We fit out 19-inch equipment cabinets for laboratories and small server rooms. Customers want a sliding shelf for test gear that has no rack ears.

1. Fit a four-post cabinet to IEC 60297-3, in one unit: at most 482.6 mm wide and 43.65 mm high at the posts, with M6 holes 465.1 mm apart across and 31.75 mm in height. Everything behind the posts' faces must pass a 450 mm opening.
2. Suit post spacings from 700 to 850 mm, from the front posts' front face to the rear posts' rear face, set on site with hand tools.
3. Take gear up to 360 mm wide and 600 mm deep, weighing 20 kg, spread evenly.
4. Pull forward by at least 500 mm, so that rear connectors can be reached.
5. Loaded and right out, take 150 N down on the front edge, or 150 N sideways at the middle of the shelf, without a lasting bend. Empty, take 250 N sideways there.
6. Open with a pull of 60 N at most, then run with 30 N. Stay shut if the cabinet leans 5 degrees.
7. Stop by itself at both ends when moved at 0.4 m/s, fully loaded.
8. Let one person take the moving shelf out from the front without tools.
9. The cabinet door closes 20 mm ahead of the posts' faces.
10. Let cabinet air rise to the gear. Our bonding lead has an M4 ring.
11. Weigh 7 kg at most, since one person holds it while bolting.
12. Rooms are dry and indoors.
13. We need 10,000 a year, at a works cost of 35 euros at most. The maker rolls and stamps steel for cabinets. It has no hardening furnace, and assembles by hand, so keep the kinds of pieces few.

---

**What hangs out in the aisle**

The hard case is the shelf right out. A tray 700 mm deep fills the shortest cabinet. With a travel of 600 mm its centre hangs about 252 mm ahead of the front ears. The tray and its own rails add about 4.3 kg to the 20 of gear, so 238 N bears on two slides. The front edge, where 150 N may lean, is 602 mm out.

A two-rail slide loses first. In a 700 mm cabinet it can be about 690 mm long. If it keeps a 266 mm ball row engaged, it travels 424 mm, short of 500. Three rails, with two stages of 300 mm each, give 600 mm from a slide 600 mm long.

Plain sliding pads would be cheaper than balls. With supports 250 mm apart, the overhang presses on them with about 740 N in all. At a friction of 0.15 that is 110 N by hand, against 30 allowed. So I use balls.

The slides could lie flat under the tray, which would allow a wider tray. But then they bend the weak way. My middle rail has a section modulus of about 415 mm³ upright and 96 mm³ flat. Under the gear it bears 31 N m, or 325 MPa if flat, and leaning on the front edge would bend it for good. The slides stand upright beside the tray.

**Getting through 450 mm**

Across the width, each slide takes 14.3 mm. The M4 screws and studs that hold it to its brackets reach 6.8 mm beyond the slide's back. With a tray 406 mm wide, this makes 406 + 2 × 21.1 = 448.2 mm. It passes with 0.9 mm a side, and leaves plenty for 360 mm gear.

The outer rail is 32 mm high and lies in a bracket channel 36 mm high, whose flanges keep it level. A short front bracket and a long rear one end in ears for the posts. The rear bracket has 18 slots, each 22 mm long, at a pitch of 29.4 mm. One slot lets the screw move 9 mm each way. The outer rail has holes at whole and half pitches, so by changing holes the bracket suits posts from 688 to 882 mm apart without a gap. With the shelf out, the screws can be reached from inside, the foremost through a 10 mm hole in the middle rail.

**Rails without a furnace**

Bought slides would put another maker's margin into the 35 euros, and this shop rolls strip already. At 20,000 of each rail a year, I pierce steel strip flat, S500MC for the middle rail and S355 for the others, roll it to section and zinc plate it. Dry rooms need no more, and no seals.

The raceways can't be hardened, so they wrap the balls closely: radius 1.8 mm round 3.5 mm balls. Each row has 20 balls in two groups of ten, at the ends of the row, where an overhung load bears.

The middle rail is the neck of the design. At its first loaded balls it bears 238 N × 0.262 m / 2 = 31 N m, or 75 MPa. Leaning on the front edge adds 46 N m, which makes 186 MPa. A sideways 150 N at the tray's middle gives 20 N m on 96 mm³, or 205 MPa, so about 280 with the load on. In 1.2 mm strip that would be about 350, and a sideways push at the front edge would fold the rail near 226 N instead of 282, short of the 250 N that I mean to test there. The middle rail is therefore 1.5 mm thick, and the others 1.2.

**Stops, a catch and a release**

The steel stops are formed from the rails themselves, which saves pieces. At 0.5 m/s the loaded tray brings 3 J. Going out, lugs at the middle rail's tail land on four polyurethane buffers, which ride on the acetal ball retainers. I estimate 500 N a slide, still to be tested.

The tray's own stop is an acetal lever riveted in each inner rail. Its square tooth catches 1.8 mm behind a steel tab on the middle rail: 500 N / (10 × 1.8) = 28 MPa. The tab bends under 500 N × 2.8 mm on 4.5 mm³, or 310 MPa. Pressing both levers frees the tray. The inner balls must not fall out then, so a thin steel cage holds them in the middle rail, and an acetal guide at its mouth parks the cage and leads the tray back in.

Going home, the inner rail's tail lands on a polyurethane bumper. Its two prongs, 7.2 mm apart, first snap over a hollow lobe of 9.6 mm. This holds the shelf shut without a latch to work. I estimate 45 N for both sides, between 35 greased and 54 dry.

A bow handle with finger room would not fit behind the door. Instead the tray's front flange has a rolled-in hem, and the fingers pull behind it. With the unit below filled, they have only about 8 mm to reach in, and most fingertips are thicker. The front flange therefore needs a shallower stretch for the hand, or a pull strap, and the grip is then to be tested. The tray stands 3.5 mm ahead of the posts.

**Sheet and mouldings**

The tray is 1.5 mm DC01 sheet, about 3.9 kg. In 2 mm it would gain 1.3 kg and bring the whole to 7.6 kg. It is turret punched with one slot tool at one angle, folded with four flanges down, and powder coated. The brackets come from progressive dies and are coated too. Brackets and rails are symmetric about mid-height, so one piece serves left and right.

Levers, guides and retainers are moulded in acetal, which springs and slides well; buffers and bumpers are moulded in polyurethane. The cages are stamped from 0.4 mm galvanised strip. Balls, M4 studs, low-head screws, serrated flange nuts, rivets, a wing nut and its toothed washer are bought. The nuts' teeth bite through the powder and bond the pieces they clamp. An M4 stud in the tray's rear flange takes the bonding lead between a flange nut and a wing nut over a toothed washer.

**Putting it together**

1. Press the studs into the inner rails, slide in and rivet the levers, then close the front tabs and tail prongs.
2. Fit cages, retainers, buffers, greased balls and nose guides to the middle rails.
3. Put studs and screws in the outer rails, feed the middle rails in, close the tabs and lugs, and fit the bumpers.
4. Bolt on the brackets, with nuts outside.
5. Fit the earth stud with its nuts and washer, bolt the inner rails to the tray, and push it in until the levers click.

**Check against the brief**

1. Rack fit: met behind the ears and at their holes, but not yet shown for their outline. Powder coat up to 0.1 mm thick lies on the tray's sides, inside the brackets and on the ears' edges. That adds up to 0.6 mm in width and 0.2 mm in height, and would take ears of 482.6 by 43.6 mm over the limits. So the dies cut them to 482 by 43.4 mm, which makes 482.6 by 43.6 with the thickest coat. That leaves nothing in width, and 0.05 mm in height, for the tolerances of the dies, the tray's folds and the rolled rails, so the ears must be drawn smaller by these before the dies are made. Their slots for M6 stand 465.1 by 31.75 mm apart. Behind the ears the shelf takes 448.2 mm, or 448.4 coated.
2. Post spacing: met, 688 to 882 mm.
3. Gear: met. The tray is 406 by 700 mm, and the slides are worked out for 20 kg.
4. Travel: met, 600 mm.
5. Pushes: met by calculation, except for leaning on a front corner and 250 N sideways on the empty shelf, which are to be tested. Leaning on the middle of the front edge stresses the inner rail most, at its first balls: 34 N m on about 127 mm³ is 270 MPa, even without the tray's help. The inner rail yields at 355. The sideways push makes 280 MPa in the middle rail, and 250 N on the empty shelf about 354. S355 would have nothing in hand for that, but the middle rail's steel yields at 500. The test must show that the other rails hold too. At a corner, one slide may bear the whole push: 123 N m, or 296 MPa in its middle rail, and its inner rail then needs the tray's flange to help. Alone it would bear 59 N m, or 466 MPa, so the flange's share must be worked out before release.
6. Hand forces: to be tested, once the tray's front has a grip with room for fingers. A lean of 5 degrees pulls with 21 N, below the lowest estimate for the catch.
7. Stops: to be tested at 0.4 m/s.
8. Removal: met without tools, subject to two tests. A plain nut on the bonding lead would need a spanner, so a wing nut over a toothed washer holds it. With the shelf out it stands about 80 mm behind the posts' faces, and fingers reach it from below, through the 34 mm under the deck. A test must show that it stays tight as the shelf runs. The shelf itself comes out by two levers. Their pressing force is to be tested.
9. Door: met. Of the 20 mm, the tray takes 3.5 mm, and M6 cap heads on the ears would take 1.5 + 6 = 7.5 mm.
10. Air and bonding: met. 45 slots open 5% of the top, and the stud is M4.
11. Mass: met, 6.3 kg.
12. Dry rooms: met, with zinc and powder.
13. Cost: not costed. Rolling our own slides, bending stops from the rails, shared left and right pieces and the hem serve it. With 12 kinds of made pieces and 8 of bought ones, it must be summed against the 35 euros before tools are ordered.

The weak spots are my trade-offs. Sideways at the front edge, middle rails of S355 would yield from about 110 N, or 90 with the load on, and I'd expect them to fold near 200. A fold could drop the gear on someone's feet, so the middle rails are rolled from 500 MPa strip, which lifts the 200 N to about 200 × 500 / 355 = 282 N. They still yield there from about 155 N, or 130 with the load on, and at the tray's middle from about 310 N with the load on. That strip costs more. Before release its tight bends must be tried, and a sideways push of 250 N at the front edge of the loaded shelf must show that nothing else gives way first. The unhardened raceways will bed in a little. The deck may sag by an estimated 2.7 mm. The steel tabs of the outer and inner rails, which are S355, have little in hand at 0.5 m/s. The catch is no transport lock.

design.py (build123d, millimetres) builds the pieces and their assembly, and ends with product, the parts list, where each made piece names the folder of its shop programs.

FILE: design.py
"""Sliding 1U shelf for a 19-inch four-post cabinet, on two three-rail ball slides, pulled right out."""
from math import cos, degrees, radians, sin

from build123d import *


PAINTED = {"material": "steel DC01", "finish": "#414143 paint"}
PLATED = {"material": "structural steel S355", "finish": "zinc steel"}

# Rack faces: IEC 60297-3, 1U, for M6 screws
PANEL_W, PANEL_H = 482, 43.4  # powder coat takes them to 482.6 and 43.6 at most
RACK_HOLES_X, RACK_HOLES_Z = 465.1, 31.75
EAR_SLOT_L, EAR_SLOT_W = 11, 7
EAR_R, EAR_ROOT_R = 4, 2
SPAN = 700  # over the front and rear ears
MID = PANEL_H / 2

# Fasteners
M4, M4_CLEAR, M4_LOOSE = 4, 4.5, 5
HEAD_D, HEAD_H, SCREW_L = 8, 0.9, 8
NUT_AF, NUT_H, FLANGE_D, FLANGE_T = 7, 4.6, 10, 0.8  # serrated flange nut
STUD_L, EARTH_L = 8, 12
WINGS_W, WINGS_H, WINGS_T, HUB_D = 20, 10.5, 1.9, 8  # wing nut, for the bonding lead
TOOTHED_D, TOOTHED_BORE, TOOTHED_T = 8, 4.3, 0.5  # toothed washer under it
RIVET_D, RIVET_HOLE, RIVET_HEAD, RIVET_ROLL, RIVET_H, HEAD_ROOM = 3, 3.1, 5.5, 4.5, 0.9, 7

# Painted sheet
SHEET, BEND_R = 1.5, 1.5
FOLD = SHEET + BEND_R
RELIEF, SEAM = 0.9, 0.3  # past a bend, and between two flanges

# Tray
TRAY_W = 406  # narrow enough for the bracket screws and nuts to pass the 450 between the posts
TRAY_D, TRAY_H, TRAY_Y = 700, 28, -602
VENT_L, VENT_W, VENT_ANGLE = 50, 7, -45
VENT_PITCH, VENT_COUNT = (82, 76.5), (5, 9)
HEM_R, HEM_LEG, HEM_W = 0.75, 7, TRAY_W - 4  # inside the front flange, where the fingers pull
HEM_FOLD = SHEET + HEM_R
EARTH_X = 160  # a stud in the rear flange, for the cabinet's bonding lead

# Slide section: y is the height from the middle, z the depth from the outer rail's back
STRIP, CORNER_R = 1.2, 1
MIDDLE_T, MIDDLE_R = 1.5, 1.2  # right out, the middle rail alone bears the load and a push from the side
CORNER, MIDDLE_CORNER = STRIP + CORNER_R, MIDDLE_T + MIDDLE_R
OUTER_H = 32
OUTER_LIP, MIDDLE_LIP, INNER_LIP = 2.5, 1.6, 1.3
BALL_D = 3.5  # picked within 0.03 to suit each run of rails; one size here
RACE_R, WRAP = 1.8, 30  # a raceway holds its ball WRAP degrees to each side
SEAT = RACE_R - BALL_D / 2  # from a ball's centre to its raceway's, so that it touches both rails
MIDDLE_BACK = STRIP + HEAD_H + 0.5  # passes over the screw heads
TO_CORNER, TO_MIDDLE, TO_RACE = CORNER + RACE_R, MIDDLE_CORNER + RACE_R, MIDDLE_T + 2 * RACE_R  # from a raceway's centre to the next bend's
SIN, COS = sin(radians(WRAP)), cos(radians(WRAP))
OUTER_ROW_Y, OUTER_ROW_Z = OUTER_H / 2 - STRIP - BALL_D / 2, MIDDLE_BACK + MIDDLE_CORNER + TO_MIDDLE * SIN
INNER_ROW_Y, INNER_ROW_Z = OUTER_ROW_Y + 2 * SEAT - TO_RACE * COS, OUTER_ROW_Z + TO_RACE * SIN
SLIDE_W = INNER_ROW_Z + TO_CORNER * SIN + CORNER

# Half of each rail: its thickness, its flat back, then (angle, inside radius, flat that follows) for each bend
OUTER_SECTION = (STRIP, OUTER_ROW_Y - SEAT + TO_CORNER * COS - CORNER_R - CORNER,
                 [(90, CORNER_R, OUTER_ROW_Z - TO_CORNER * SIN - CORNER), (-WRAP, CORNER_R, 0), (2 * WRAP, RACE_R, 0), (-WRAP, CORNER_R, OUTER_LIP)])
MIDDLE_SECTION = (MIDDLE_T, OUTER_ROW_Y + SEAT - TO_MIDDLE * COS,
                  [(90 + WRAP, MIDDLE_R, 0), (-2 * WRAP, RACE_R, 0), (2 * WRAP, RACE_R, 0), (-WRAP, MIDDLE_R, MIDDLE_LIP)])
INNER_SECTION = (STRIP, INNER_ROW_Y + SEAT - TO_CORNER * COS, [(90 + WRAP, CORNER_R, 0), (-2 * WRAP, RACE_R, 0), (WRAP, CORNER_R, INNER_LIP)])
INNER_DEPTH = CORNER + 2 * TO_CORNER * SIN + INNER_LIP

# Rails: lengths, and the places of their fronts behind the ears' face
STAGE = 300  # travel of each of the two stages
OUTER_L, MIDDLE_L = 600, 588
INNER_L = MIDDLE_L + STRIP  # shut, its tail lies level with the middle rail's
OUTER_Y = 4
OUTER_TAIL = OUTER_Y + OUTER_L
MIDDLE_Y = OUTER_Y - STAGE
INNER_Y = MIDDLE_Y - STAGE - STRIP

# Tabs bent up from the rails' webs: width, and height over the rail's back
INNER_TAB = 10, 10
OUTER_TAB, MIDDLE_TAB = (24, 8), (12, 4.4)
# Other stops in the rails
LUG_H, LUG_ROOT = 9, 2.1  # a flange's end, folded into its ball row from LUG_ROOT beside the row's middle
OUTER_LUG_W, MIDDLE_LUG_W = 1.8, 2.6  # each stays clear of the other rail as the slide sags under its load
PEG_X, PEG_D, PEG_H = 436.5, 6, 0.9  # half-sheared in the middle rail, behind the cage
PRONG_L, PINCH, BEVEL = 5, 2.2, 1.6  # the inner rail's tail

# Brackets
BRACKET_H, BRACKET_W = 36, 11
BRACKET_BACK = BRACKET_H / 2 - FOLD
FRONT_L, FRONT_SLOTS = 120, 3
REAR_L, REAR_SLOTS = 569, 18
SLOT_L, SLOT_PITCH, SLOT_END = 22, 29.4, 20
EAR_L = (PANEL_W - TRAY_W) / 2 - SLIDE_W - SHEET  # from the bracket's back
EAR_SLOT_Z = EAR_L - (PANEL_W - RACK_HOLES_X) / 2
REAR_SLOT_Y = SPAN - REAR_L + SLOT_END
FRONT_STUDS, SCREWS = [46, FRONT_L - SLOT_END], [REAR_SLOT_Y, REAR_SLOT_Y + 14 * SLOT_PITCH]

# Ball rows
ROW_L, CLUSTER, BALL_PITCH = 266, 10, 6  # a cluster at each end of a row, where the overhung load bears
OUTER_END, INNER_END = 5, 11  # from a row's end to its first ball
OUTER_POCKETS, INNER_POCKETS = ([s * (ROW_L / 2 - end - n * BALL_PITCH) for s in (-1, 1) for n in range(CLUSTER)] for end in (OUTER_END, INNER_END))
BALLS = 2 * CLUSTER
RETAINER_W, RETAINER_T, RETAINER_POCKET = LUG_H, 1.7, BALL_D + 0.3
PAD_D, PAD_L, PAD_PITCH = 3.2, 4, 45
NOSE_L = 2.5  # a pad at the retainer's front, which lands on the outer rail's lug
KNOB_X, KNOB_D, KNOB_NECK = 3, 4, 2.4  # at the retainer's tail, for its buffer
BUFFER_L = MIDDLE_L - STAGE - STRIP - ROW_L - MIDDLE_T  # right out, it fills the room to the middle rail's lug
CAGE_T, CAGE_R, CAGE_H, CAGE_W = 0.4, 0.5, 16.3, 8.4
CAGE_X, CAGE_Z = 15, MIDDLE_BACK + MIDDLE_T + 0.3  # right out, from the middle rail's front
CAGE_BACK = CAGE_H / 2 - CAGE_T - CAGE_R
POCKET_D = 3.4  # under the ball's size: the balls stay in when the tray is taken out
CAGE_HOLES = INNER_POCKETS + [s * (ROW_L / 2 - INNER_END + BALL_PITCH) for s in (-1, 1)]  # the end ones take the nose guide's catches
WINDOW_L, WINDOW_W, WINDOW_PITCH, WINDOWS = 32, 10, 42, 6

# Nose guide: x from the middle rail's front, z over its back
GUIDE_L, GUIDE_H, GUIDE_T, GUIDE_FLOOR_W, GUIDE_FOOT_W = 8, 11, 0.8, 18, 20.6
GUIDE_Z = MIDDLE_T + GUIDE_T
THROAT_Y, MOUTH_Y, FUNNEL_L = CAGE_H / 2 - CAGE_T, 10.2, 3.5
CHEEK_Y, RIM_Y, RIM_L = 9.7, 11.8, MIDDLE_CORNER - 0.1
FINGER_Y, FINGER_T, FINGER_H = CAGE_H / 2 + 0.2, 0.9, 2
FINGER_Z = INNER_ROW_Z - MIDDLE_BACK - FINGER_H / 2
CATCH_X, CATCH_H, CATCH_BACK, CATCH_LEAD = 14, 0.5, 0.6, 1.5

# Release lever: x from its tooth's face, z over the inner rail's web
LEVER_X = STRIP + STAGE + MIDDLE_T
LEVER_W, LEVER_T, BUTTON_T, TOOTH_T = 10, 3, 1.5, 4
LEVER_TIP, LEVER_ROOT, LEVER_END = -18, 38, 62
STOP_Z = SLIDE_W - STRIP - MIDDLE_BACK - MIDDLE_TAB[1]
BUTTON_Z, TOOTH_Z, TOOTH_LAND = STOP_Z - 0.3, STOP_Z + 1.8, 3
TIP_L, TIP_DROP = 2, 0.5  # a bevel that leads the tip under the tab
RIVETS = [44, 56]
RUNNER_R = CORNER_R - 0.1  # along the foot, under the raceways: they keep it down on the web, and the rivets take the thrust
LEVER_UNDERSIDE = [(LEVER_END, 0), (LEVER_ROOT, 0), (0, TOOTH_Z - TOOTH_T), (LEVER_TIP, BUTTON_Z - BUTTON_T)]

# Bumper: x forward from the outer rail's tail, z over its web
WING_Z, GRIP = OUTER_ROW_Z - STRIP, 0.3
BASE_L, BASE_X, BASE_W = 8, 1, 2 * (OUTER_ROW_Y + GRIP)  # its face stands back from the middle rail by the block's stroke
BUMPER_X = OUTER_L - MIDDLE_L
BLOCK_L, BLOCK_W, BLOCK_H, BLOCK_Z = 10, 16, 7.5, 4
CORE_L, CORE_W, FLAP_W, FLAP_T, FLAP_H = 4, 10, 8, 1.2, 3
LOBE_X, LOBE_D, LOBE_BORE, LOBE_T = BUMPER_X + 3.5, 9.6, 5.8, 4.5

# Holes on the rails' middle lines: (x from the outer rail's tail or another's front, size along, size across)
GROUP = [(0, M4_CLEAR, M4_CLEAR), (10, M4_CLEAR, 7.5), (25, 9.5, M4_CLEAR)]  # fixing holes, from the round one back
INNER_GROUPS, OUTER_GROUPS = [26, 253], [472, SCREWS[1]]
SPARE_HOLES = [REAR_SLOT_Y + n * SLOT_PITCH for n in (5.5, 6, 13.5)]  # for deeper cabinets, behind the drawn-out middle rail
OUTER_HOLES = ([(OUTER_TAIL - y - x, along, across) for y in OUTER_GROUPS for x, along, across in GROUP]
               + [(OUTER_TAIL - y, M4, M4) for y in FRONT_STUDS] + [(OUTER_TAIL - y, M4_CLEAR, M4_CLEAR) for y in [SCREWS[0], *SPARE_HOLES]])
MIDDLE_HOLES = [(SCREWS[0] - MIDDLE_Y, HEAD_D + 2, HEAD_D + 2)]  # right out, it lies over the one screw that the rail covers
STUDS = [70, 330, 560]  # flush in the inner rail; right out, the last two stand at the ball clusters
INNER_HOLES = ([(at + x, along, across) for at in INNER_GROUPS for x, along, across in GROUP]
               + [(x, M4, M4) for x in STUDS] + [(LEVER_X + x, RIVET_HOLE, RIVET_HOLE) for x in RIVETS])
# Holes in the tray's sides, (y, size), for the studs and round the rivets' rolled ends
INNER_IN_TRAY = INNER_Y - TRAY_Y - TRAY_D / 2
TRAY_HOLES = [(INNER_IN_TRAY + x, M4_LOOSE) for x in STUDS] + [(INNER_IN_TRAY + LEVER_X + x, HEAD_ROOM) for x in RIVETS]


def make_tray():
    """Centred, with its top at z = 0."""
    with BuildPart() as tray:
        Box(TRAY_W, TRAY_D, TRAY_H, align=(Align.CENTER, Align.CENTER, Align.MAX))
        fillet(tray.edges().group_by(Axis.Z)[-1], FOLD)
        offset(amount=-SHEET, openings=tray.faces().sort_by(Axis.Z)[0])
        with GridLocations(TRAY_W, TRAY_D, 2, 2):  # corner reliefs
            Box(*[2 * (FOLD + RELIEF)] * 3, mode=Mode.SUBTRACT)
        with GridLocations(TRAY_W - SHEET, TRAY_D - 2 * SHEET - SEAM, 2, 2):  # corner seams
            Box(SHEET, SEAM, 2 * TRAY_H, mode=Mode.SUBTRACT)
        with Locations((0, (SHEET - TRAY_D) / 2, -TRAY_H)):  # the hem takes the place of the front flange's edge
            Box(TRAY_W, SHEET, 2 * HEM_FOLD, mode=Mode.SUBTRACT)
        with BuildSketch(Plane.YZ):
            with BuildLine():
                curl = JernArc(((SHEET - TRAY_D) / 2, HEM_FOLD - TRAY_H), (0, -1), HEM_R + SHEET / 2, 180)
                PolarLine(curl @ 1, HEM_LEG, 90)
            trace(line_width=SHEET)
        extrude(amount=HEM_W / 2, both=True)
        with BuildSketch():
            with GridLocations(*VENT_PITCH, *VENT_COUNT):
                SlotOverall(VENT_L, VENT_W, rotation=VENT_ANGLE)
        extrude(amount=-SHEET, mode=Mode.SUBTRACT)
        with BuildSketch(Plane.YZ):
            for y, size in TRAY_HOLES:
                with Locations((y, -TRAY_H / 2)):
                    Circle(size / 2)
        extrude(amount=TRAY_W / 2, both=True, mode=Mode.SUBTRACT)
        with BuildSketch(Plane.XZ.offset(-TRAY_D / 2)):
            with Locations((EARTH_X, -TRAY_H / 2)):
                Circle(M4 / 2)
        extrude(amount=SHEET, mode=Mode.SUBTRACT)
    return tray.part


def half_section(thickness, back, bends, web=True):
    """Half a channel of one thickness, or its flange alone."""
    with BuildSketch() as half:
        with BuildLine():
            edge = Line((0, thickness / 2), (back, thickness / 2), mode=Mode.ADD if web else Mode.PRIVATE)
            for angle, radius, flat in bends:
                edge = JernArc(edge @ 1, edge % 1, radius + thickness / 2, angle)
                if flat:
                    edge = PolarLine(edge @ 1, flat, direction=edge % 1)
        trace(line_width=thickness)
    return half.sketch


def channel(section, start, end, web=True, pinch=0):
    """A symmetric section along x from start to end, with its back on z = 0. Without the web its flanges may lean in by pinch."""
    half, way = half_section(*section, web), Vector(end - start, -pinch, 0)
    with BuildPart() as part:
        extrude(Plane.YZ.offset(start) * half, amount=way.length, dir=way.normalized())
        mirror(about=Plane.XZ)
    return part.part


def slot_places(length, slots):
    return [length - SLOT_END - n * SLOT_PITCH for n in range(slots)]


def bracket(length, slots):
    """Back on z = 0, flanges up, the ear down with its outer face on x = 0."""
    with BuildPart() as part:
        add(channel((SHEET, BRACKET_BACK, [(90, BEND_R, BRACKET_W - FOLD)]), FOLD + RELIEF, length))
        with BuildSketch(Plane.XZ):  # the neck between the reliefs
            with BuildLine():
                FilletPolyline((FOLD + RELIEF, SHEET / 2), (SHEET / 2, SHEET / 2), (SHEET / 2, -BEND_R - RELIEF), radius=BEND_R + SHEET / 2)
            trace(line_width=SHEET)
        extrude(amount=BRACKET_BACK, both=True)
        with BuildSketch(Plane.YZ) as ear:
            with Locations((0, -EAR_L)):
                Rectangle(PANEL_H, EAR_L - BEND_R - RELIEF, align=(Align.CENTER, Align.MIN))
            fillet(ear.vertices().group_by(Axis.Y)[0], EAR_R)
            fillet(ear.vertices().group_by(Axis.Y)[-1], EAR_ROOT_R)
            with Locations((0, -EAR_SLOT_Z)), GridLocations(RACK_HOLES_Z, 0, 2, 1):
                SlotOverall(EAR_SLOT_L, EAR_SLOT_W, rotation=90, mode=Mode.SUBTRACT)
        extrude(amount=SHEET)
        with BuildSketch():
            with Locations(*[(x, 0) for x in slot_places(length, slots)]):
                SlotOverall(SLOT_L, M4_CLEAR)
        extrude(amount=SHEET, mode=Mode.SUBTRACT)
    return part.part


def make_front_bracket():
    return bracket(FRONT_L, FRONT_SLOTS)


def make_rear_bracket():
    return bracket(REAR_L, REAR_SLOTS)


def rail(section, start, end, holes):
    """A rail as it is rolled, with its back on z = 0."""
    with BuildPart() as part:
        add(channel(section, start, end))
        with BuildSketch():
            for x, along, across in holes:
                with Locations((x, 0)):
                    if along == across:
                        Circle(along / 2)
                    else:
                        SlotOverall(max(along, across), min(along, across), rotation=90 if across > along else 0)
        extrude(amount=section[0], mode=Mode.SUBTRACT)
    return part.part


def tab(thickness, radius, width, height):
    """The end of a web, bent up with its outer face on x = 0."""
    with BuildPart() as part:
        with BuildSketch(Plane.XZ):
            with BuildLine():
                FilletPolyline((2 * (thickness + radius), thickness / 2), (thickness / 2, thickness / 2), (thickness / 2, height), radius=radius + thickness / 2)
            trace(line_width=thickness)
        extrude(amount=width / 2, both=True)
    return part.part


def prongs(pinch):
    """The inner rail's flanges run on past its web, with bevelled lips. Pinched in, they lead it into the slide and catch behind the bumper's lobe"""
    with BuildPart() as part:
        add(channel(INNER_SECTION, INNER_L - PRONG_L, INNER_L, web=False, pinch=pinch))
        with BuildSketch(Plane.XZ):
            Polygon((INNER_L - PRONG_L, INNER_DEPTH), (INNER_L, INNER_DEPTH - BEVEL), (INNER_L, INNER_DEPTH), align=None)
        extrude(amount=INNER_ROW_Y, both=True, mode=Mode.SUBTRACT)
    return part.part


def make_outer_rail():
    """The tab at its tail carries the bumper and backs its block. The lugs at its front stop the retainers, and no ball can pass them"""
    with BuildPart() as outer:
        add(rail(OUTER_SECTION, CORNER, OUTER_L, OUTER_HOLES))
        add(tab(STRIP, CORNER_R, *OUTER_TAB))
        with Locations((OUTER_L - STRIP / 2, 0, OUTER_ROW_Z)), GridLocations(0, 2 * (OUTER_ROW_Y + LUG_ROOT) - OUTER_LUG_W, 1, 2):
            Box(STRIP, OUTER_LUG_W, LUG_H)
    return outer.part


def make_middle_rail():
    """The tab at its nose stops the release lever, the peg the cage. Right out, the lugs at its tail land on the buffers"""
    with BuildPart() as middle:
        add(rail(MIDDLE_SECTION, MIDDLE_CORNER, MIDDLE_L, MIDDLE_HOLES))
        add(tab(MIDDLE_T, MIDDLE_R, *MIDDLE_TAB))
        with Locations((MIDDLE_L - MIDDLE_T / 2, 0, OUTER_ROW_Z - MIDDLE_BACK)), GridLocations(0, 2 * (OUTER_ROW_Y - LUG_ROOT) + MIDDLE_LUG_W, 1, 2):
            Box(MIDDLE_T, MIDDLE_LUG_W, LUG_H)
        with Locations((PEG_X, 0)):
            Cylinder(PEG_D / 2, MIDDLE_T + PEG_H, align=(Align.CENTER, Align.CENTER, Align.MIN))
            Cylinder(PEG_D / 2, 2 * PEG_H, mode=Mode.SUBTRACT)
    return middle.part


def make_inner_rail():
    """The tab at its front takes the middle rail home."""
    with BuildPart() as inner:
        add(rail(INNER_SECTION, CORNER, INNER_L - PRONG_L, INNER_HOLES))
        add(tab(STRIP, CORNER_R, *INNER_TAB))
        add(prongs(PINCH))
    return inner.part


def make_nose_guide():
    """Its cheeks funnel the inner rail into the cage. As the tray comes off, its fingers catch the cage and park it at the mouth"""
    with BuildPart() as guide:
        with BuildSketch(Plane.XY.offset(GUIDE_Z)):
            Polygon((0, MOUTH_Y), (FUNNEL_L, THROAT_Y), (GUIDE_L, THROAT_Y), (GUIDE_L, CHEEK_Y), (RIM_L, CHEEK_Y), (RIM_L, RIM_Y), (0, RIM_Y), align=None)
        extrude(amount=GUIDE_H - GUIDE_Z, taper=0.5)
        with Locations((RIM_L, GUIDE_FOOT_W / 2, GUIDE_Z)):  # the foot, which lies under the rail's raceway
            Box(GUIDE_L - RIM_L, GUIDE_FOOT_W / 2 - FINGER_Y, GUIDE_T, align=(Align.MIN, Align.MAX, Align.MIN))
        with BuildSketch(Plane.XY.offset(FINGER_Z)):
            Polygon((FUNNEL_L, FINGER_Y), (CATCH_X - CATCH_BACK, FINGER_Y), (CATCH_X, FINGER_Y - CATCH_H), (CATCH_X + CATCH_LEAD, FINGER_Y),
                    (CATCH_X + CATCH_LEAD, FINGER_Y + FINGER_T), (FUNNEL_L, FINGER_Y + FINGER_T), align=None)
        extrude(amount=FINGER_H)
        mirror(about=Plane.XZ)
        with Locations((MIDDLE_CORNER, 0, MIDDLE_T)):  # the floor, which lies behind the rail's tab
            Box(GUIDE_L - MIDDLE_CORNER, GUIDE_FLOOR_W, GUIDE_T, align=(Align.MIN, Align.CENTER, Align.MIN))
    return guide.part


def knob(x):
    """What buttons a buffer to its retainer, from x on."""
    with BuildPart() as part:
        with Locations((x + KNOB_X, 0)):
            Cylinder(KNOB_D / 2, RETAINER_T)
            Box(KNOB_X, KNOB_NECK, RETAINER_T, align=(Align.MAX, Align.CENTER, Align.CENTER))
    return part.part


def make_retainer():
    """A centred strip that spaces one outer row of balls. Round pads keep it straight in the raceways"""
    with BuildPart() as retainer:
        Box(ROW_L, RETAINER_W, RETAINER_T)
        add(knob(ROW_L / 2))
        with GridLocations(PAD_PITCH, 0, 3, 1):
            Cylinder(PAD_D / 2, PAD_L, rotation=(0, 90, 0))
        with Locations(((NOSE_L - ROW_L) / 2, 0)):
            Cylinder(PAD_D / 2, NOSE_L, rotation=(0, 90, 0))
        with Locations(*[(x, 0) for x in OUTER_POCKETS]):
            Hole(RETAINER_POCKET / 2)
    return retainer.part

def make_buffer():
    """It rides on the retainer's tail, and takes the blow of pulling the tray out"""
    with BuildPart() as buffer:
        Box(BUFFER_L, RETAINER_W, RETAINER_T, align=(Align.MIN, Align.CENTER, Align.CENTER))
        with BuildSketch(Plane.YZ.offset(BUFFER_L)):  # a bead that fills the raceways
            Circle(PAD_D / 2)
        extrude(amount=KNOB_X + KNOB_D - BUFFER_L)
        add(knob(0), mode=Mode.SUBTRACT)
    return buffer.part


def make_cage():
    """A centred, windowed channel that holds both inner rows of balls out in the middle rail's raceways"""
    with BuildPart() as cage:
        add(channel((CAGE_T, CAGE_BACK, [(90, CAGE_R, CAGE_W - CAGE_T - CAGE_R)]), -ROW_L / 2, ROW_L / 2))
        with BuildSketch(Plane.XZ):
            with Locations(*[(x, INNER_ROW_Z - CAGE_Z) for x in CAGE_HOLES]):
                Circle(POCKET_D / 2)
        extrude(amount=CAGE_H / 2, both=True, mode=Mode.SUBTRACT)
        with BuildSketch():
            with GridLocations(WINDOW_PITCH, 0, WINDOWS, 1):
                SlotOverall(WINDOW_L, WINDOW_W)
        extrude(amount=CAGE_T, mode=Mode.SUBTRACT)
    return cage.part

def make_lever():
    """A riveted foot and a springy arm. Its square tooth stands against the middle rail's tab, and a pull drives it deeper, until the tip is pressed in."""
    with BuildPart() as lever:
        with BuildSketch(Plane.XZ):  # the arm's back is the ramp that clicks past the tab when the tray is refitted
            Polygon(*LEVER_UNDERSIDE, (LEVER_TIP, BUTTON_Z - TIP_DROP), (LEVER_TIP + TIP_L, BUTTON_Z), (0, BUTTON_Z),
                    (0, TOOTH_Z), (TOOTH_LAND, TOOTH_Z), (LEVER_ROOT, LEVER_T), (LEVER_END, LEVER_T), align=None)
        extrude(amount=LEVER_W / 2, both=True)
        with Locations(((LEVER_ROOT + LEVER_END) / 2, 0, CORNER_R)), GridLocations(0, 2 * INNER_SECTION[1], 1, 2):
            Cylinder(RUNNER_R, LEVER_END - LEVER_ROOT, rotation=(0, 90, 0))
        with Locations(*[(x, 0) for x in RIVETS]):
            Hole(RIVET_HOLE / 2)
    return lever.part


def make_bumper():
    """The inner rail's prongs snap over its hollow lobe and land on its block. Shut, the lobe stands unsqueezed behind them"""
    block_x = BUMPER_X - BLOCK_L / 2
    with BuildPart() as bumper:
        with BuildSketch():
            with Locations((BASE_X, 0)):
                Rectangle(BASE_L, BASE_W)
            with Locations((STRIP / 2, 0)):  # tight over the outer rail's tab
                Rectangle(STRIP - GRIP, OUTER_TAB[0] - GRIP, mode=Mode.SUBTRACT)
        extrude(amount=WING_Z + RACE_R)
        with Locations((BASE_X, 0, WING_Z)), GridLocations(0, BASE_W, 1, 2):  # wings, tight in the raceways
            Cylinder(RACE_R, BASE_L, rotation=(0, 90, 0))
        with Locations((block_x, 0, BLOCK_Z + BLOCK_H / 2)):
            Box(BLOCK_L, BLOCK_W, BLOCK_H)
        with Locations((block_x, 0)):  # a core that keeps the walls thin
            Box(CORE_L, CORE_W, 2 * (BLOCK_Z + BLOCK_H), mode=Mode.SUBTRACT)
        with Locations((BUMPER_X - FLAP_T / 2, 0, BLOCK_Z - FLAP_H / 2)):  # a soft flap for the middle rail, which spares the inner rail's tab
            Box(FLAP_T, FLAP_W, FLAP_H)
        with BuildSketch(Plane.XY.offset(WING_Z)):
            with Locations((LOBE_X, 0)):
                Circle(LOBE_D / 2)
                Circle(LOBE_BORE / 2, mode=Mode.SUBTRACT)
        extrude(amount=LOBE_T)
    return bumper.part


def make_screw():
    with BuildPart() as screw:  # M4 with an ultra-low head; its T10 recess is drawn as a hexagon
        Cylinder(HEAD_D / 2, HEAD_H, align=(Align.CENTER, Align.CENTER, Align.MIN))
        Cylinder(M4 / 2, SCREW_L, align=(Align.CENTER, Align.CENTER, Align.MAX))
        with BuildSketch(Plane.XY.offset(HEAD_H)):
            RegularPolygon(1.3, 6)
        extrude(amount=-1.4, mode=Mode.SUBTRACT)
    return screw.part


def make_nut():
    with BuildPart() as nut:  # teeth under the flange lock it and bond it through the paint; they are left undrawn
        with BuildSketch():
            RegularPolygon(NUT_AF / 2, 6, major_radius=False)
        extrude(amount=NUT_H)
        Cylinder(FLANGE_D / 2, FLANGE_T, align=(Align.CENTER, Align.CENTER, Align.MIN))
        Hole(M4 / 2)
    return nut.part


def make_toothed_washer():
    with BuildPart() as washer:  # its teeth are left undrawn
        Cylinder(TOOTHED_D / 2, TOOTHED_T, align=(Align.CENTER, Align.CENTER, Align.MIN))
        Hole(TOOTHED_BORE / 2)
    return washer.part


def make_wing_nut():
    with BuildPart() as nut:
        with BuildSketch(Plane.XZ):  # a wing, rooted in the hub
            Polygon((HUB_D / 2 - 1, 1), (WINGS_W / 2, WINGS_H - 5), (WINGS_W / 2, WINGS_H), (WINGS_W / 2 - 4, WINGS_H), (HUB_D / 2 - 1, NUT_H), align=None)
        extrude(amount=WINGS_T / 2, both=True)
        mirror(about=Plane.YZ)
        Cylinder(HUB_D / 2, NUT_H, align=(Align.CENTER, Align.CENTER, Align.MIN))
        Hole(M4 / 2)
    return nut.part


def make_stud(length=STUD_L):
    with BuildPart() as stud:  # self-clinching, with a flush head
        Cylinder(M4 / 2, length, align=(Align.CENTER, Align.CENTER, Align.MIN))
    return stud.part


def make_earth_stud():
    return make_stud(EARTH_L)


def make_rivet():
    with BuildPart() as rivet:  # semi-tubular, as set: its head lies on the lever, and its end is rolled over on the rail
        Cylinder(RIVET_HEAD / 2, RIVET_H, align=(Align.CENTER, Align.CENTER, Align.MIN))
        fillet(rivet.edges().sort_by(Axis.Z)[-1], RIVET_H - 0.2)
        Cylinder(RIVET_D / 2, STRIP + LEVER_T, align=(Align.CENTER, Align.CENTER, Align.MAX))
        with Locations((0, 0, -STRIP - LEVER_T)):
            Cylinder(RIVET_ROLL / 2, RIVET_H, align=(Align.CENTER, Align.CENTER, Align.MAX))
            Cylinder(RIVET_D / 3, 2 * RIVET_H, mode=Mode.SUBTRACT)
    return rivet.part


def make_ball():
    with BuildPart() as ball:
        Sphere(BALL_D / 2)
    return ball.part


if __name__ == "__main__":
    # Left, then right: x runs back along the slide and z inward from the outer rail's back
    sides = [Plane((s * (TRAY_W / 2 + SLIDE_W), 0, MID), x_dir=(0, 1, 0), z_dir=(-s, 0, 0)).location for s in (-1, 1)]
    tails = [side * Pos(OUTER_TAIL, 0) * Rot(0, 0, 180) for side in sides]
    inners = [side * Pos(INNER_Y, 0, SLIDE_W) * Rot(180, 0, 0) for side in sides]
    middles = [side * Pos(MIDDLE_Y, 0, MIDDLE_BACK) for side in sides]
    levers = [inner * Pos(LEVER_X, 0, STRIP) for inner in inners]
    studs = [inner * Pos(x, 0, STRIP) * Rot(180, 0, 0) for inner in inners for x in STUDS]
    earth = Location((EARTH_X, TRAY_Y + TRAY_D, MID), (90, 0, 0))
    retainer_y, cage_y = OUTER_Y + STRIP + ROW_L / 2, MIDDLE_Y + CAGE_X + ROW_L / 2
    # Ball rows: the lower and the upper one of the left slide, then of the right
    outer_rows = [side * Pos(retainer_y, s * OUTER_ROW_Y, OUTER_ROW_Z) for side, up in zip(sides, (1, -1)) for s in (-up, up)]
    inner_rows = [side * Pos(cage_y, s * INNER_ROW_Y, INNER_ROW_Z) for side, up in zip(sides, (1, -1)) for s in (-up, up)]
    balls = [row * Pos(x, 0) for rows, pockets in [(outer_rows, OUTER_POCKETS), (inner_rows, INNER_POCKETS)] for row in rows for x in pockets]

    front_bracket, rear_bracket = make_front_bracket(), make_rear_bracket()
    outer_rail, middle_rail, inner_rail = make_outer_rail(), make_middle_rail(), make_inner_rail()
    nose_guide, retainer, buffer, cage = make_nose_guide(), make_retainer(), make_buffer(), make_cage()
    lever, bumper = make_lever(), make_bumper()
    ball, screw, nut, stud, rivet = make_ball(), make_screw(), make_nut(), make_stud(), make_rivet()

    assembly = Compound(children=[
        Location((0, TRAY_Y + TRAY_D / 2, MID + TRAY_H / 2)) * make_tray(),  # Tray-1
        *[side * Pos(0, 0, -SHEET) * front_bracket for side in sides],  # Front bracket
        *[side * Pos(SPAN, 0, -SHEET) * Rot(0, 0, 180) * rear_bracket for side in sides],  # Rear bracket
        *[tail * outer_rail for tail in tails],  # Outer rail
        *[middle * middle_rail for middle in middles],  # Middle rail
        *[inner * inner_rail for inner in inners],  # Inner rail
        *[middle * nose_guide for middle in middles],  # Nose guide
        *[row * Rot(90, 0, 0) * retainer for row in outer_rows],  # Retainer
        *[row * Pos(ROW_L / 2, 0) * Rot(90, 0, 0) * buffer for row in outer_rows],  # Buffer
        *[side * Pos(cage_y, 0, CAGE_Z) * cage for side in sides],  # Cage
        *[place * ball for place in balls],  # Ball
        *[place * lever for place in levers],  # Release lever
        *[place * Pos(x, 0, LEVER_T) * rivet for place in levers for x in RIVETS],  # Rivet
        *[tail * Pos(0, 0, STRIP) * bumper for tail in tails],  # Bumper
        *[side * Pos(y, 0, STRIP) * Rot(180, 0, 0) * stud for side in sides for y in FRONT_STUDS],  # Bracket stud
        *[side * Pos(y, 0, STRIP) * screw for side in sides for y in SCREWS],  # Screw
        *[side * Pos(y, 0, -SHEET) * Rot(180, 0, 0) * nut for side in sides for y in FRONT_STUDS + SCREWS],  # Bracket nut
        *[place * stud for place in studs],  # Stud
        *[inner * Pos(x, 0, -SHEET) * Rot(180, 0, 0) * nut for inner in inners for x in STUDS],  # Tray nut
        earth * make_earth_stud(),  # Earth stud-1
        earth * Pos(0, 0, SHEET) * nut,  # Earth nut-1
        earth * Pos(0, 0, SHEET + NUT_H) * make_toothed_washer(),  # Toothed washer-1
        earth * Pos(0, 0, SHEET + NUT_H + TOOTHED_T) * make_wing_nut(),  # Wing nut-1
    ])

    def copies(name, batch, count):
        """The names in one batch of a piece's copies, counting batches from 0."""
        return [f"{name}-{batch * count + n + 1}" for n in range(count)]

    def slide(name, on, moves, limits, **words):
        return {"name": name, "type": "slide", "on": on, "moves": moves, "at": [0, 0, MID], "axis": [0, -1, 0], "range": limits, **words}

    def put(names, way, travel=12):
        return {"put": names, "from": way, "travel": travel}

    ABOVE, BELOW, FRONT, BACK = [0, 0, 1], [0, 0, -1], [0, -1, 0], [0, 1, 0]
    SLOT_PLAY, RELEASE = (SLOT_L - M4) / 2, 4
    EASE = -1  # a lever's square tooth nudges the tray in as it is pressed
    NUT = {"bought": "serrated flange nut M4, class 8, zinc plated", "material": "steel, class 8", "finish": "zinc steel", "grams": 1.46,
           "threads": [{"male": False, "d": M4, "pitch": 0.7, "from": [0, 0, 0], "to": [0, 0, NUT_H]}]}
    earth_clamp = ["Earth nut-1", "Toothed washer-1", "Wing nut-1"]  # the nut bites through the paint, the others hold the lead on it
    bodies = {"frame": copies("Front bracket", 0, 2),
              "tray": ["Tray-1", *copies("Inner rail", 0, 2), *copies("Release lever", 0, 2), *copies("Rivet", 0, 2 * len(RIVETS)),
                       *copies("Stud", 0, len(studs)), *copies("Tray nut", 0, len(studs)), "Earth stud-1", *earth_clamp]}
    joints = [slide("left middle", "frame", "left middle rail", [-STAGE, 0]),
              slide("tray", "left middle rail", "tray", [-STAGE, 0]),
              slide("right middle", "frame", "right middle rail", [-STAGE, 0], after={"left middle": -STAGE})]
    # The right rail's tab stops it too, and the blow of shutting goes from the prongs into the bumpers
    stops = [{"joint": "tray", "at": 0, "between": ["left release", "Middle rail-1"]},
             {"joint": "tray", "at": 0, "between": ["right release", "Middle rail-2"]},
             {"joint": "tray", "at": -STAGE, "between": ["Inner rail-1", "Middle rail-1"]}]
    joins, couples, limbs, slide_steps = [["Earth stud-1", "Tray-1", "press"]], [], [], []
    tray_steps = [{"put": ["Tray-1"]}, put(["Earth stud-1"], BACK, 20), *[put([name], FRONT) for name in earth_clamp]]

    for i, (hand, s) in enumerate([("left", -1), ("right", 1)]):
        n, outside, inside = i + 1, [s, 0, 0], [-s, 0, 0]
        outer, middle, inner, rear = f"Outer rail-{n}", f"Middle rail-{n}", f"Inner rail-{n}", f"Rear bracket-{n}"
        guide, retainers, buffers = f"Nose guide-{n}", copies("Retainer", i, 2), copies("Buffer", i, 2)
        front_studs, screws = copies("Bracket stud", i, len(FRONT_STUDS)), copies("Screw", i, len(SCREWS))
        nuts = copies("Bracket nut", i, len(FRONT_STUDS + SCREWS))
        bodies |= {f"{hand} middle rail": [middle, guide], f"{hand} rear bracket": [rear]}

        joints.append(slide(f"{hand} depth", "frame", f"{hand} rear bracket", [-SLOT_PLAY, SLOT_PLAY], holds_by=[nuts[-1], rear]))
        stops += [{"joint": f"{hand} depth", "at": at, "between": [rear, screws[-1]]} for at in (-SLOT_PLAY, SLOT_PLAY)]
        stops += [{"joint": f"{hand} middle", "at": 0, "between": [middle, buffers[0]]},
                  {"joint": f"{hand} middle", "at": -STAGE, "between": [middle, f"Bumper-{n}"]}]
        limbs.append({"name": f"{hand} release", "of": f"Release lever-{n}", "range": [0, RELEASE], "after": {"tray": EASE},
                      "box": [[LEVER_TIP - 1, -LEVER_W, -1], [LEVER_ROOT, LEVER_W, TOOTH_Z + 1]],
                      "at": (levers[i] * Pos(LEVER_ROOT, 0, LEVER_T / 2)).position, "axis": [0, 0, -s]})

        # The balls roll between two rails, and take their carriers half as far.
        for name, batch, carriers, on, drive, track, runner in [
                (f"{hand} retainers", i, retainers + buffers, "frame", f"{hand} middle", outer, middle),
                (f"{hand} cage", i + 2, [f"Cage-{n}"], f"{hand} middle rail", "tray", middle, inner)]:
            first, *others = copies("Ball", batch, 2 * BALLS)
            bodies |= {name: carriers + others, f"{name} ball": [first]}
            joints += [slide(f"{name} travel", on, name, [-STAGE / 2, 0]),
                       {"name": f"{name} roll", "type": "hinge", "on": name, "moves": f"{name} ball",
                        "at": balls[batch * 2 * BALLS].position, "axis": [1, 0, 0]}]
            couples += [{"follows": f"{name} {motion}", "drive": drive, "ratio": ratio, "between": [first, race], "friction": True, "planet": True}
                        for motion, ratio, race in [("travel", 0.5, track), ("roll", degrees(1 / BALL_D), runner)]]

        # The balls are set in grease; tabs and lugs are closed once the balls are in
        slide_steps += [{"group": f"{hand} slide", "steps": [
            {"put": [outer]},
            put(front_studs + screws, inside),
            {"group": f"{hand} middle", "steps": [
                {"put": [f"Cage-{n}"]},
                put(copies("Ball", 2 * i + 4, BALLS), BELOW),
                put(copies("Ball", 2 * i + 5, BALLS), ABOVE),
                put([middle], BACK, CAGE_X + ROW_L + 10),
                put([guide], FRONT, 25),
                put(retainers[:1], BELOW),
                put(buffers[:1], BELOW),
                put(copies("Ball", 2 * i, BALLS), BELOW),
                put(retainers[1:], ABOVE),
                put(buffers[1:], ABOVE),
                put(copies("Ball", 2 * i + 1, BALLS), ABOVE)]},
            put([f"@{hand} middle"], FRONT, STAGE),
            put([f"Bumper-{n}"], inside),
            put([f"Front bracket-{n}", rear], outside),
            put(nuts, outside)]},
            put([f"@{hand} slide"], outside)]
        rail_studs, rivets = copies("Stud", i, len(STUDS)), copies("Rivet", i, len(RIVETS))
        joins += [[middle, guide, "stake"]] + [[name, inner, "stake"] for name in rivets]
        joins += [[name, inner, "press"] for name in rail_studs] + [[name, outer, "press"] for name in front_studs]
        # The lever is slid into the inner rail before its tab and prongs are closed
        tray_steps += [{"group": f"{hand} inner", "steps": [
            {"put": [inner]},
            put(rail_studs, outside),
            put([f"Release lever-{n}"], BACK, INNER_L - LEVER_X - LEVER_TIP + 10),
            put(rivets, outside)]},
            put([f"@{hand} inner"], outside),
            put(copies("Tray nut", i, len(STUDS)), inside)]

    product = {
        "name": "Sliding 1U rack shelf, 700 deep",
        "yearly": 10000,
        "pieces": {
            "Tray": {"folder": "tray", **PAINTED},
            "Front bracket": {"folder": "front_bracket", **PAINTED},
            "Rear bracket": {"folder": "rear_bracket", **PAINTED},
            "Outer rail": {"folder": "outer_rail", "set": True, **PLATED},
            "Middle rail": {"folder": "middle_rail", "set": True, **PLATED, "material": "structural steel S500MC"},
            "Inner rail": {"folder": "inner_rail", "set": True, **PLATED},
            "Nose guide": {"folder": "nose_guide", "material": "acetal (POM)", "finish": "black plastic"},
            "Retainer": {"folder": "retainer", "material": "acetal (POM)", "finish": "white plastic"},
            "Buffer": {"folder": "buffer", "material": "TPU", "finish": "#d0d0cc plastic"},
            "Cage": {"folder": "cage", "material": "galvanised steel DX51D", "finish": "zinc steel"},
            "Release lever": {"folder": "lever", "material": "acetal (POM)", "finish": "black plastic"},
            "Bumper": {"folder": "bumper", "material": "TPU", "finish": "#d0d0cc plastic"},
            "Ball": {"bought": f"BALL {BALL_D}"},
            "Rivet": {"bought": "semi-tubular rivet 3 x 6, oval head, steel, grips 4.2", "set": True,
                      "material": "zinc steel", "finish": "zinc steel", "grams": 0.37},
            "Screw": {"bought": f"ultra-low head screw M4 x {SCREW_L}, T10", "material": "zinc steel", "finish": "zinc steel", "grams": 1,
                      "threads": [{"male": True, "d": M4, "pitch": 0.7, "from": [0, 0, 0], "to": [0, 0, -SCREW_L]}]},
            "Bracket stud": {"bought": f"STUD M4x{STUD_L}"},
            "Bracket nut": NUT,
            "Stud": {"bought": f"STUD M4x{STUD_L}"},
            "Tray nut": NUT,
            "Earth stud": {"bought": f"STUD M4x{EARTH_L}"},
            "Earth nut": NUT,
            "Toothed washer": {"bought": "toothed lock washer M4, external teeth, zinc plated", "material": "zinc steel", "finish": "zinc steel", "grams": 0.14},
            "Wing nut": {"bought": "wing nut M4, DIN 315, zinc plated", "material": "zinc steel", "finish": "zinc steel", "grams": 2.5,
                         "threads": [{"male": False, "d": M4, "pitch": 0.7, "from": [0, 0, 0], "to": [0, 0, NUT_H]}]}},
        "bodies": bodies,
        "joins": joins,
        "joints": joints,
        "stops": stops,
        "couples": couples,
        "limbs": limbs,
        "order": [*slide_steps, {"group": "tray", "steps": tray_steps}, put(["@tray"], FRONT, TRAY_Y + TRAY_D - MIDDLE_Y + 10)],
        "show": [{"move": {"left middle": -STAGE, "right middle": -STAGE, "tray": -STAGE}, "seconds": 2.5},
                 {"move": {"left middle": 0, "right middle": 0, "tray": 0}, "seconds": 2.5},
                 {"move": {"tray": EASE}, "seconds": 0.2},
                 {"move": {"left release": RELEASE, "right release": RELEASE}, "seconds": 0.5},
                 {"move": {"left release": 0, "right release": 0}, "seconds": 0.5}],
        "carries": [{"on": ["Tray-1"], "newtons": 200}],
        "stands": False,
        "mounted": copies("Front bracket", 0, 2) + copies("Rear bracket", 0, 2),
        "spec": {"size": [PANEL_W, SPAN - TRAY_Y, PANEL_H], "grams": 6300, "rated_kg": 20,
                 "loads": [{"on": "Tray-1", "newtons": 250, "way": [1, 0, 0], "at": [0, TRAY_Y + TRAY_D / 2, MID + TRAY_H / 2]}],
                 "mates": [["Front bracket-1", "rack 19 1U"]],
                 # The tray comes out by both levers, and the slides by the cabinet's eight M6 screws
                 "swap": {"pull": FRONT, "grip": "Tray-1", "release": "left release", "tools": False}},
    }
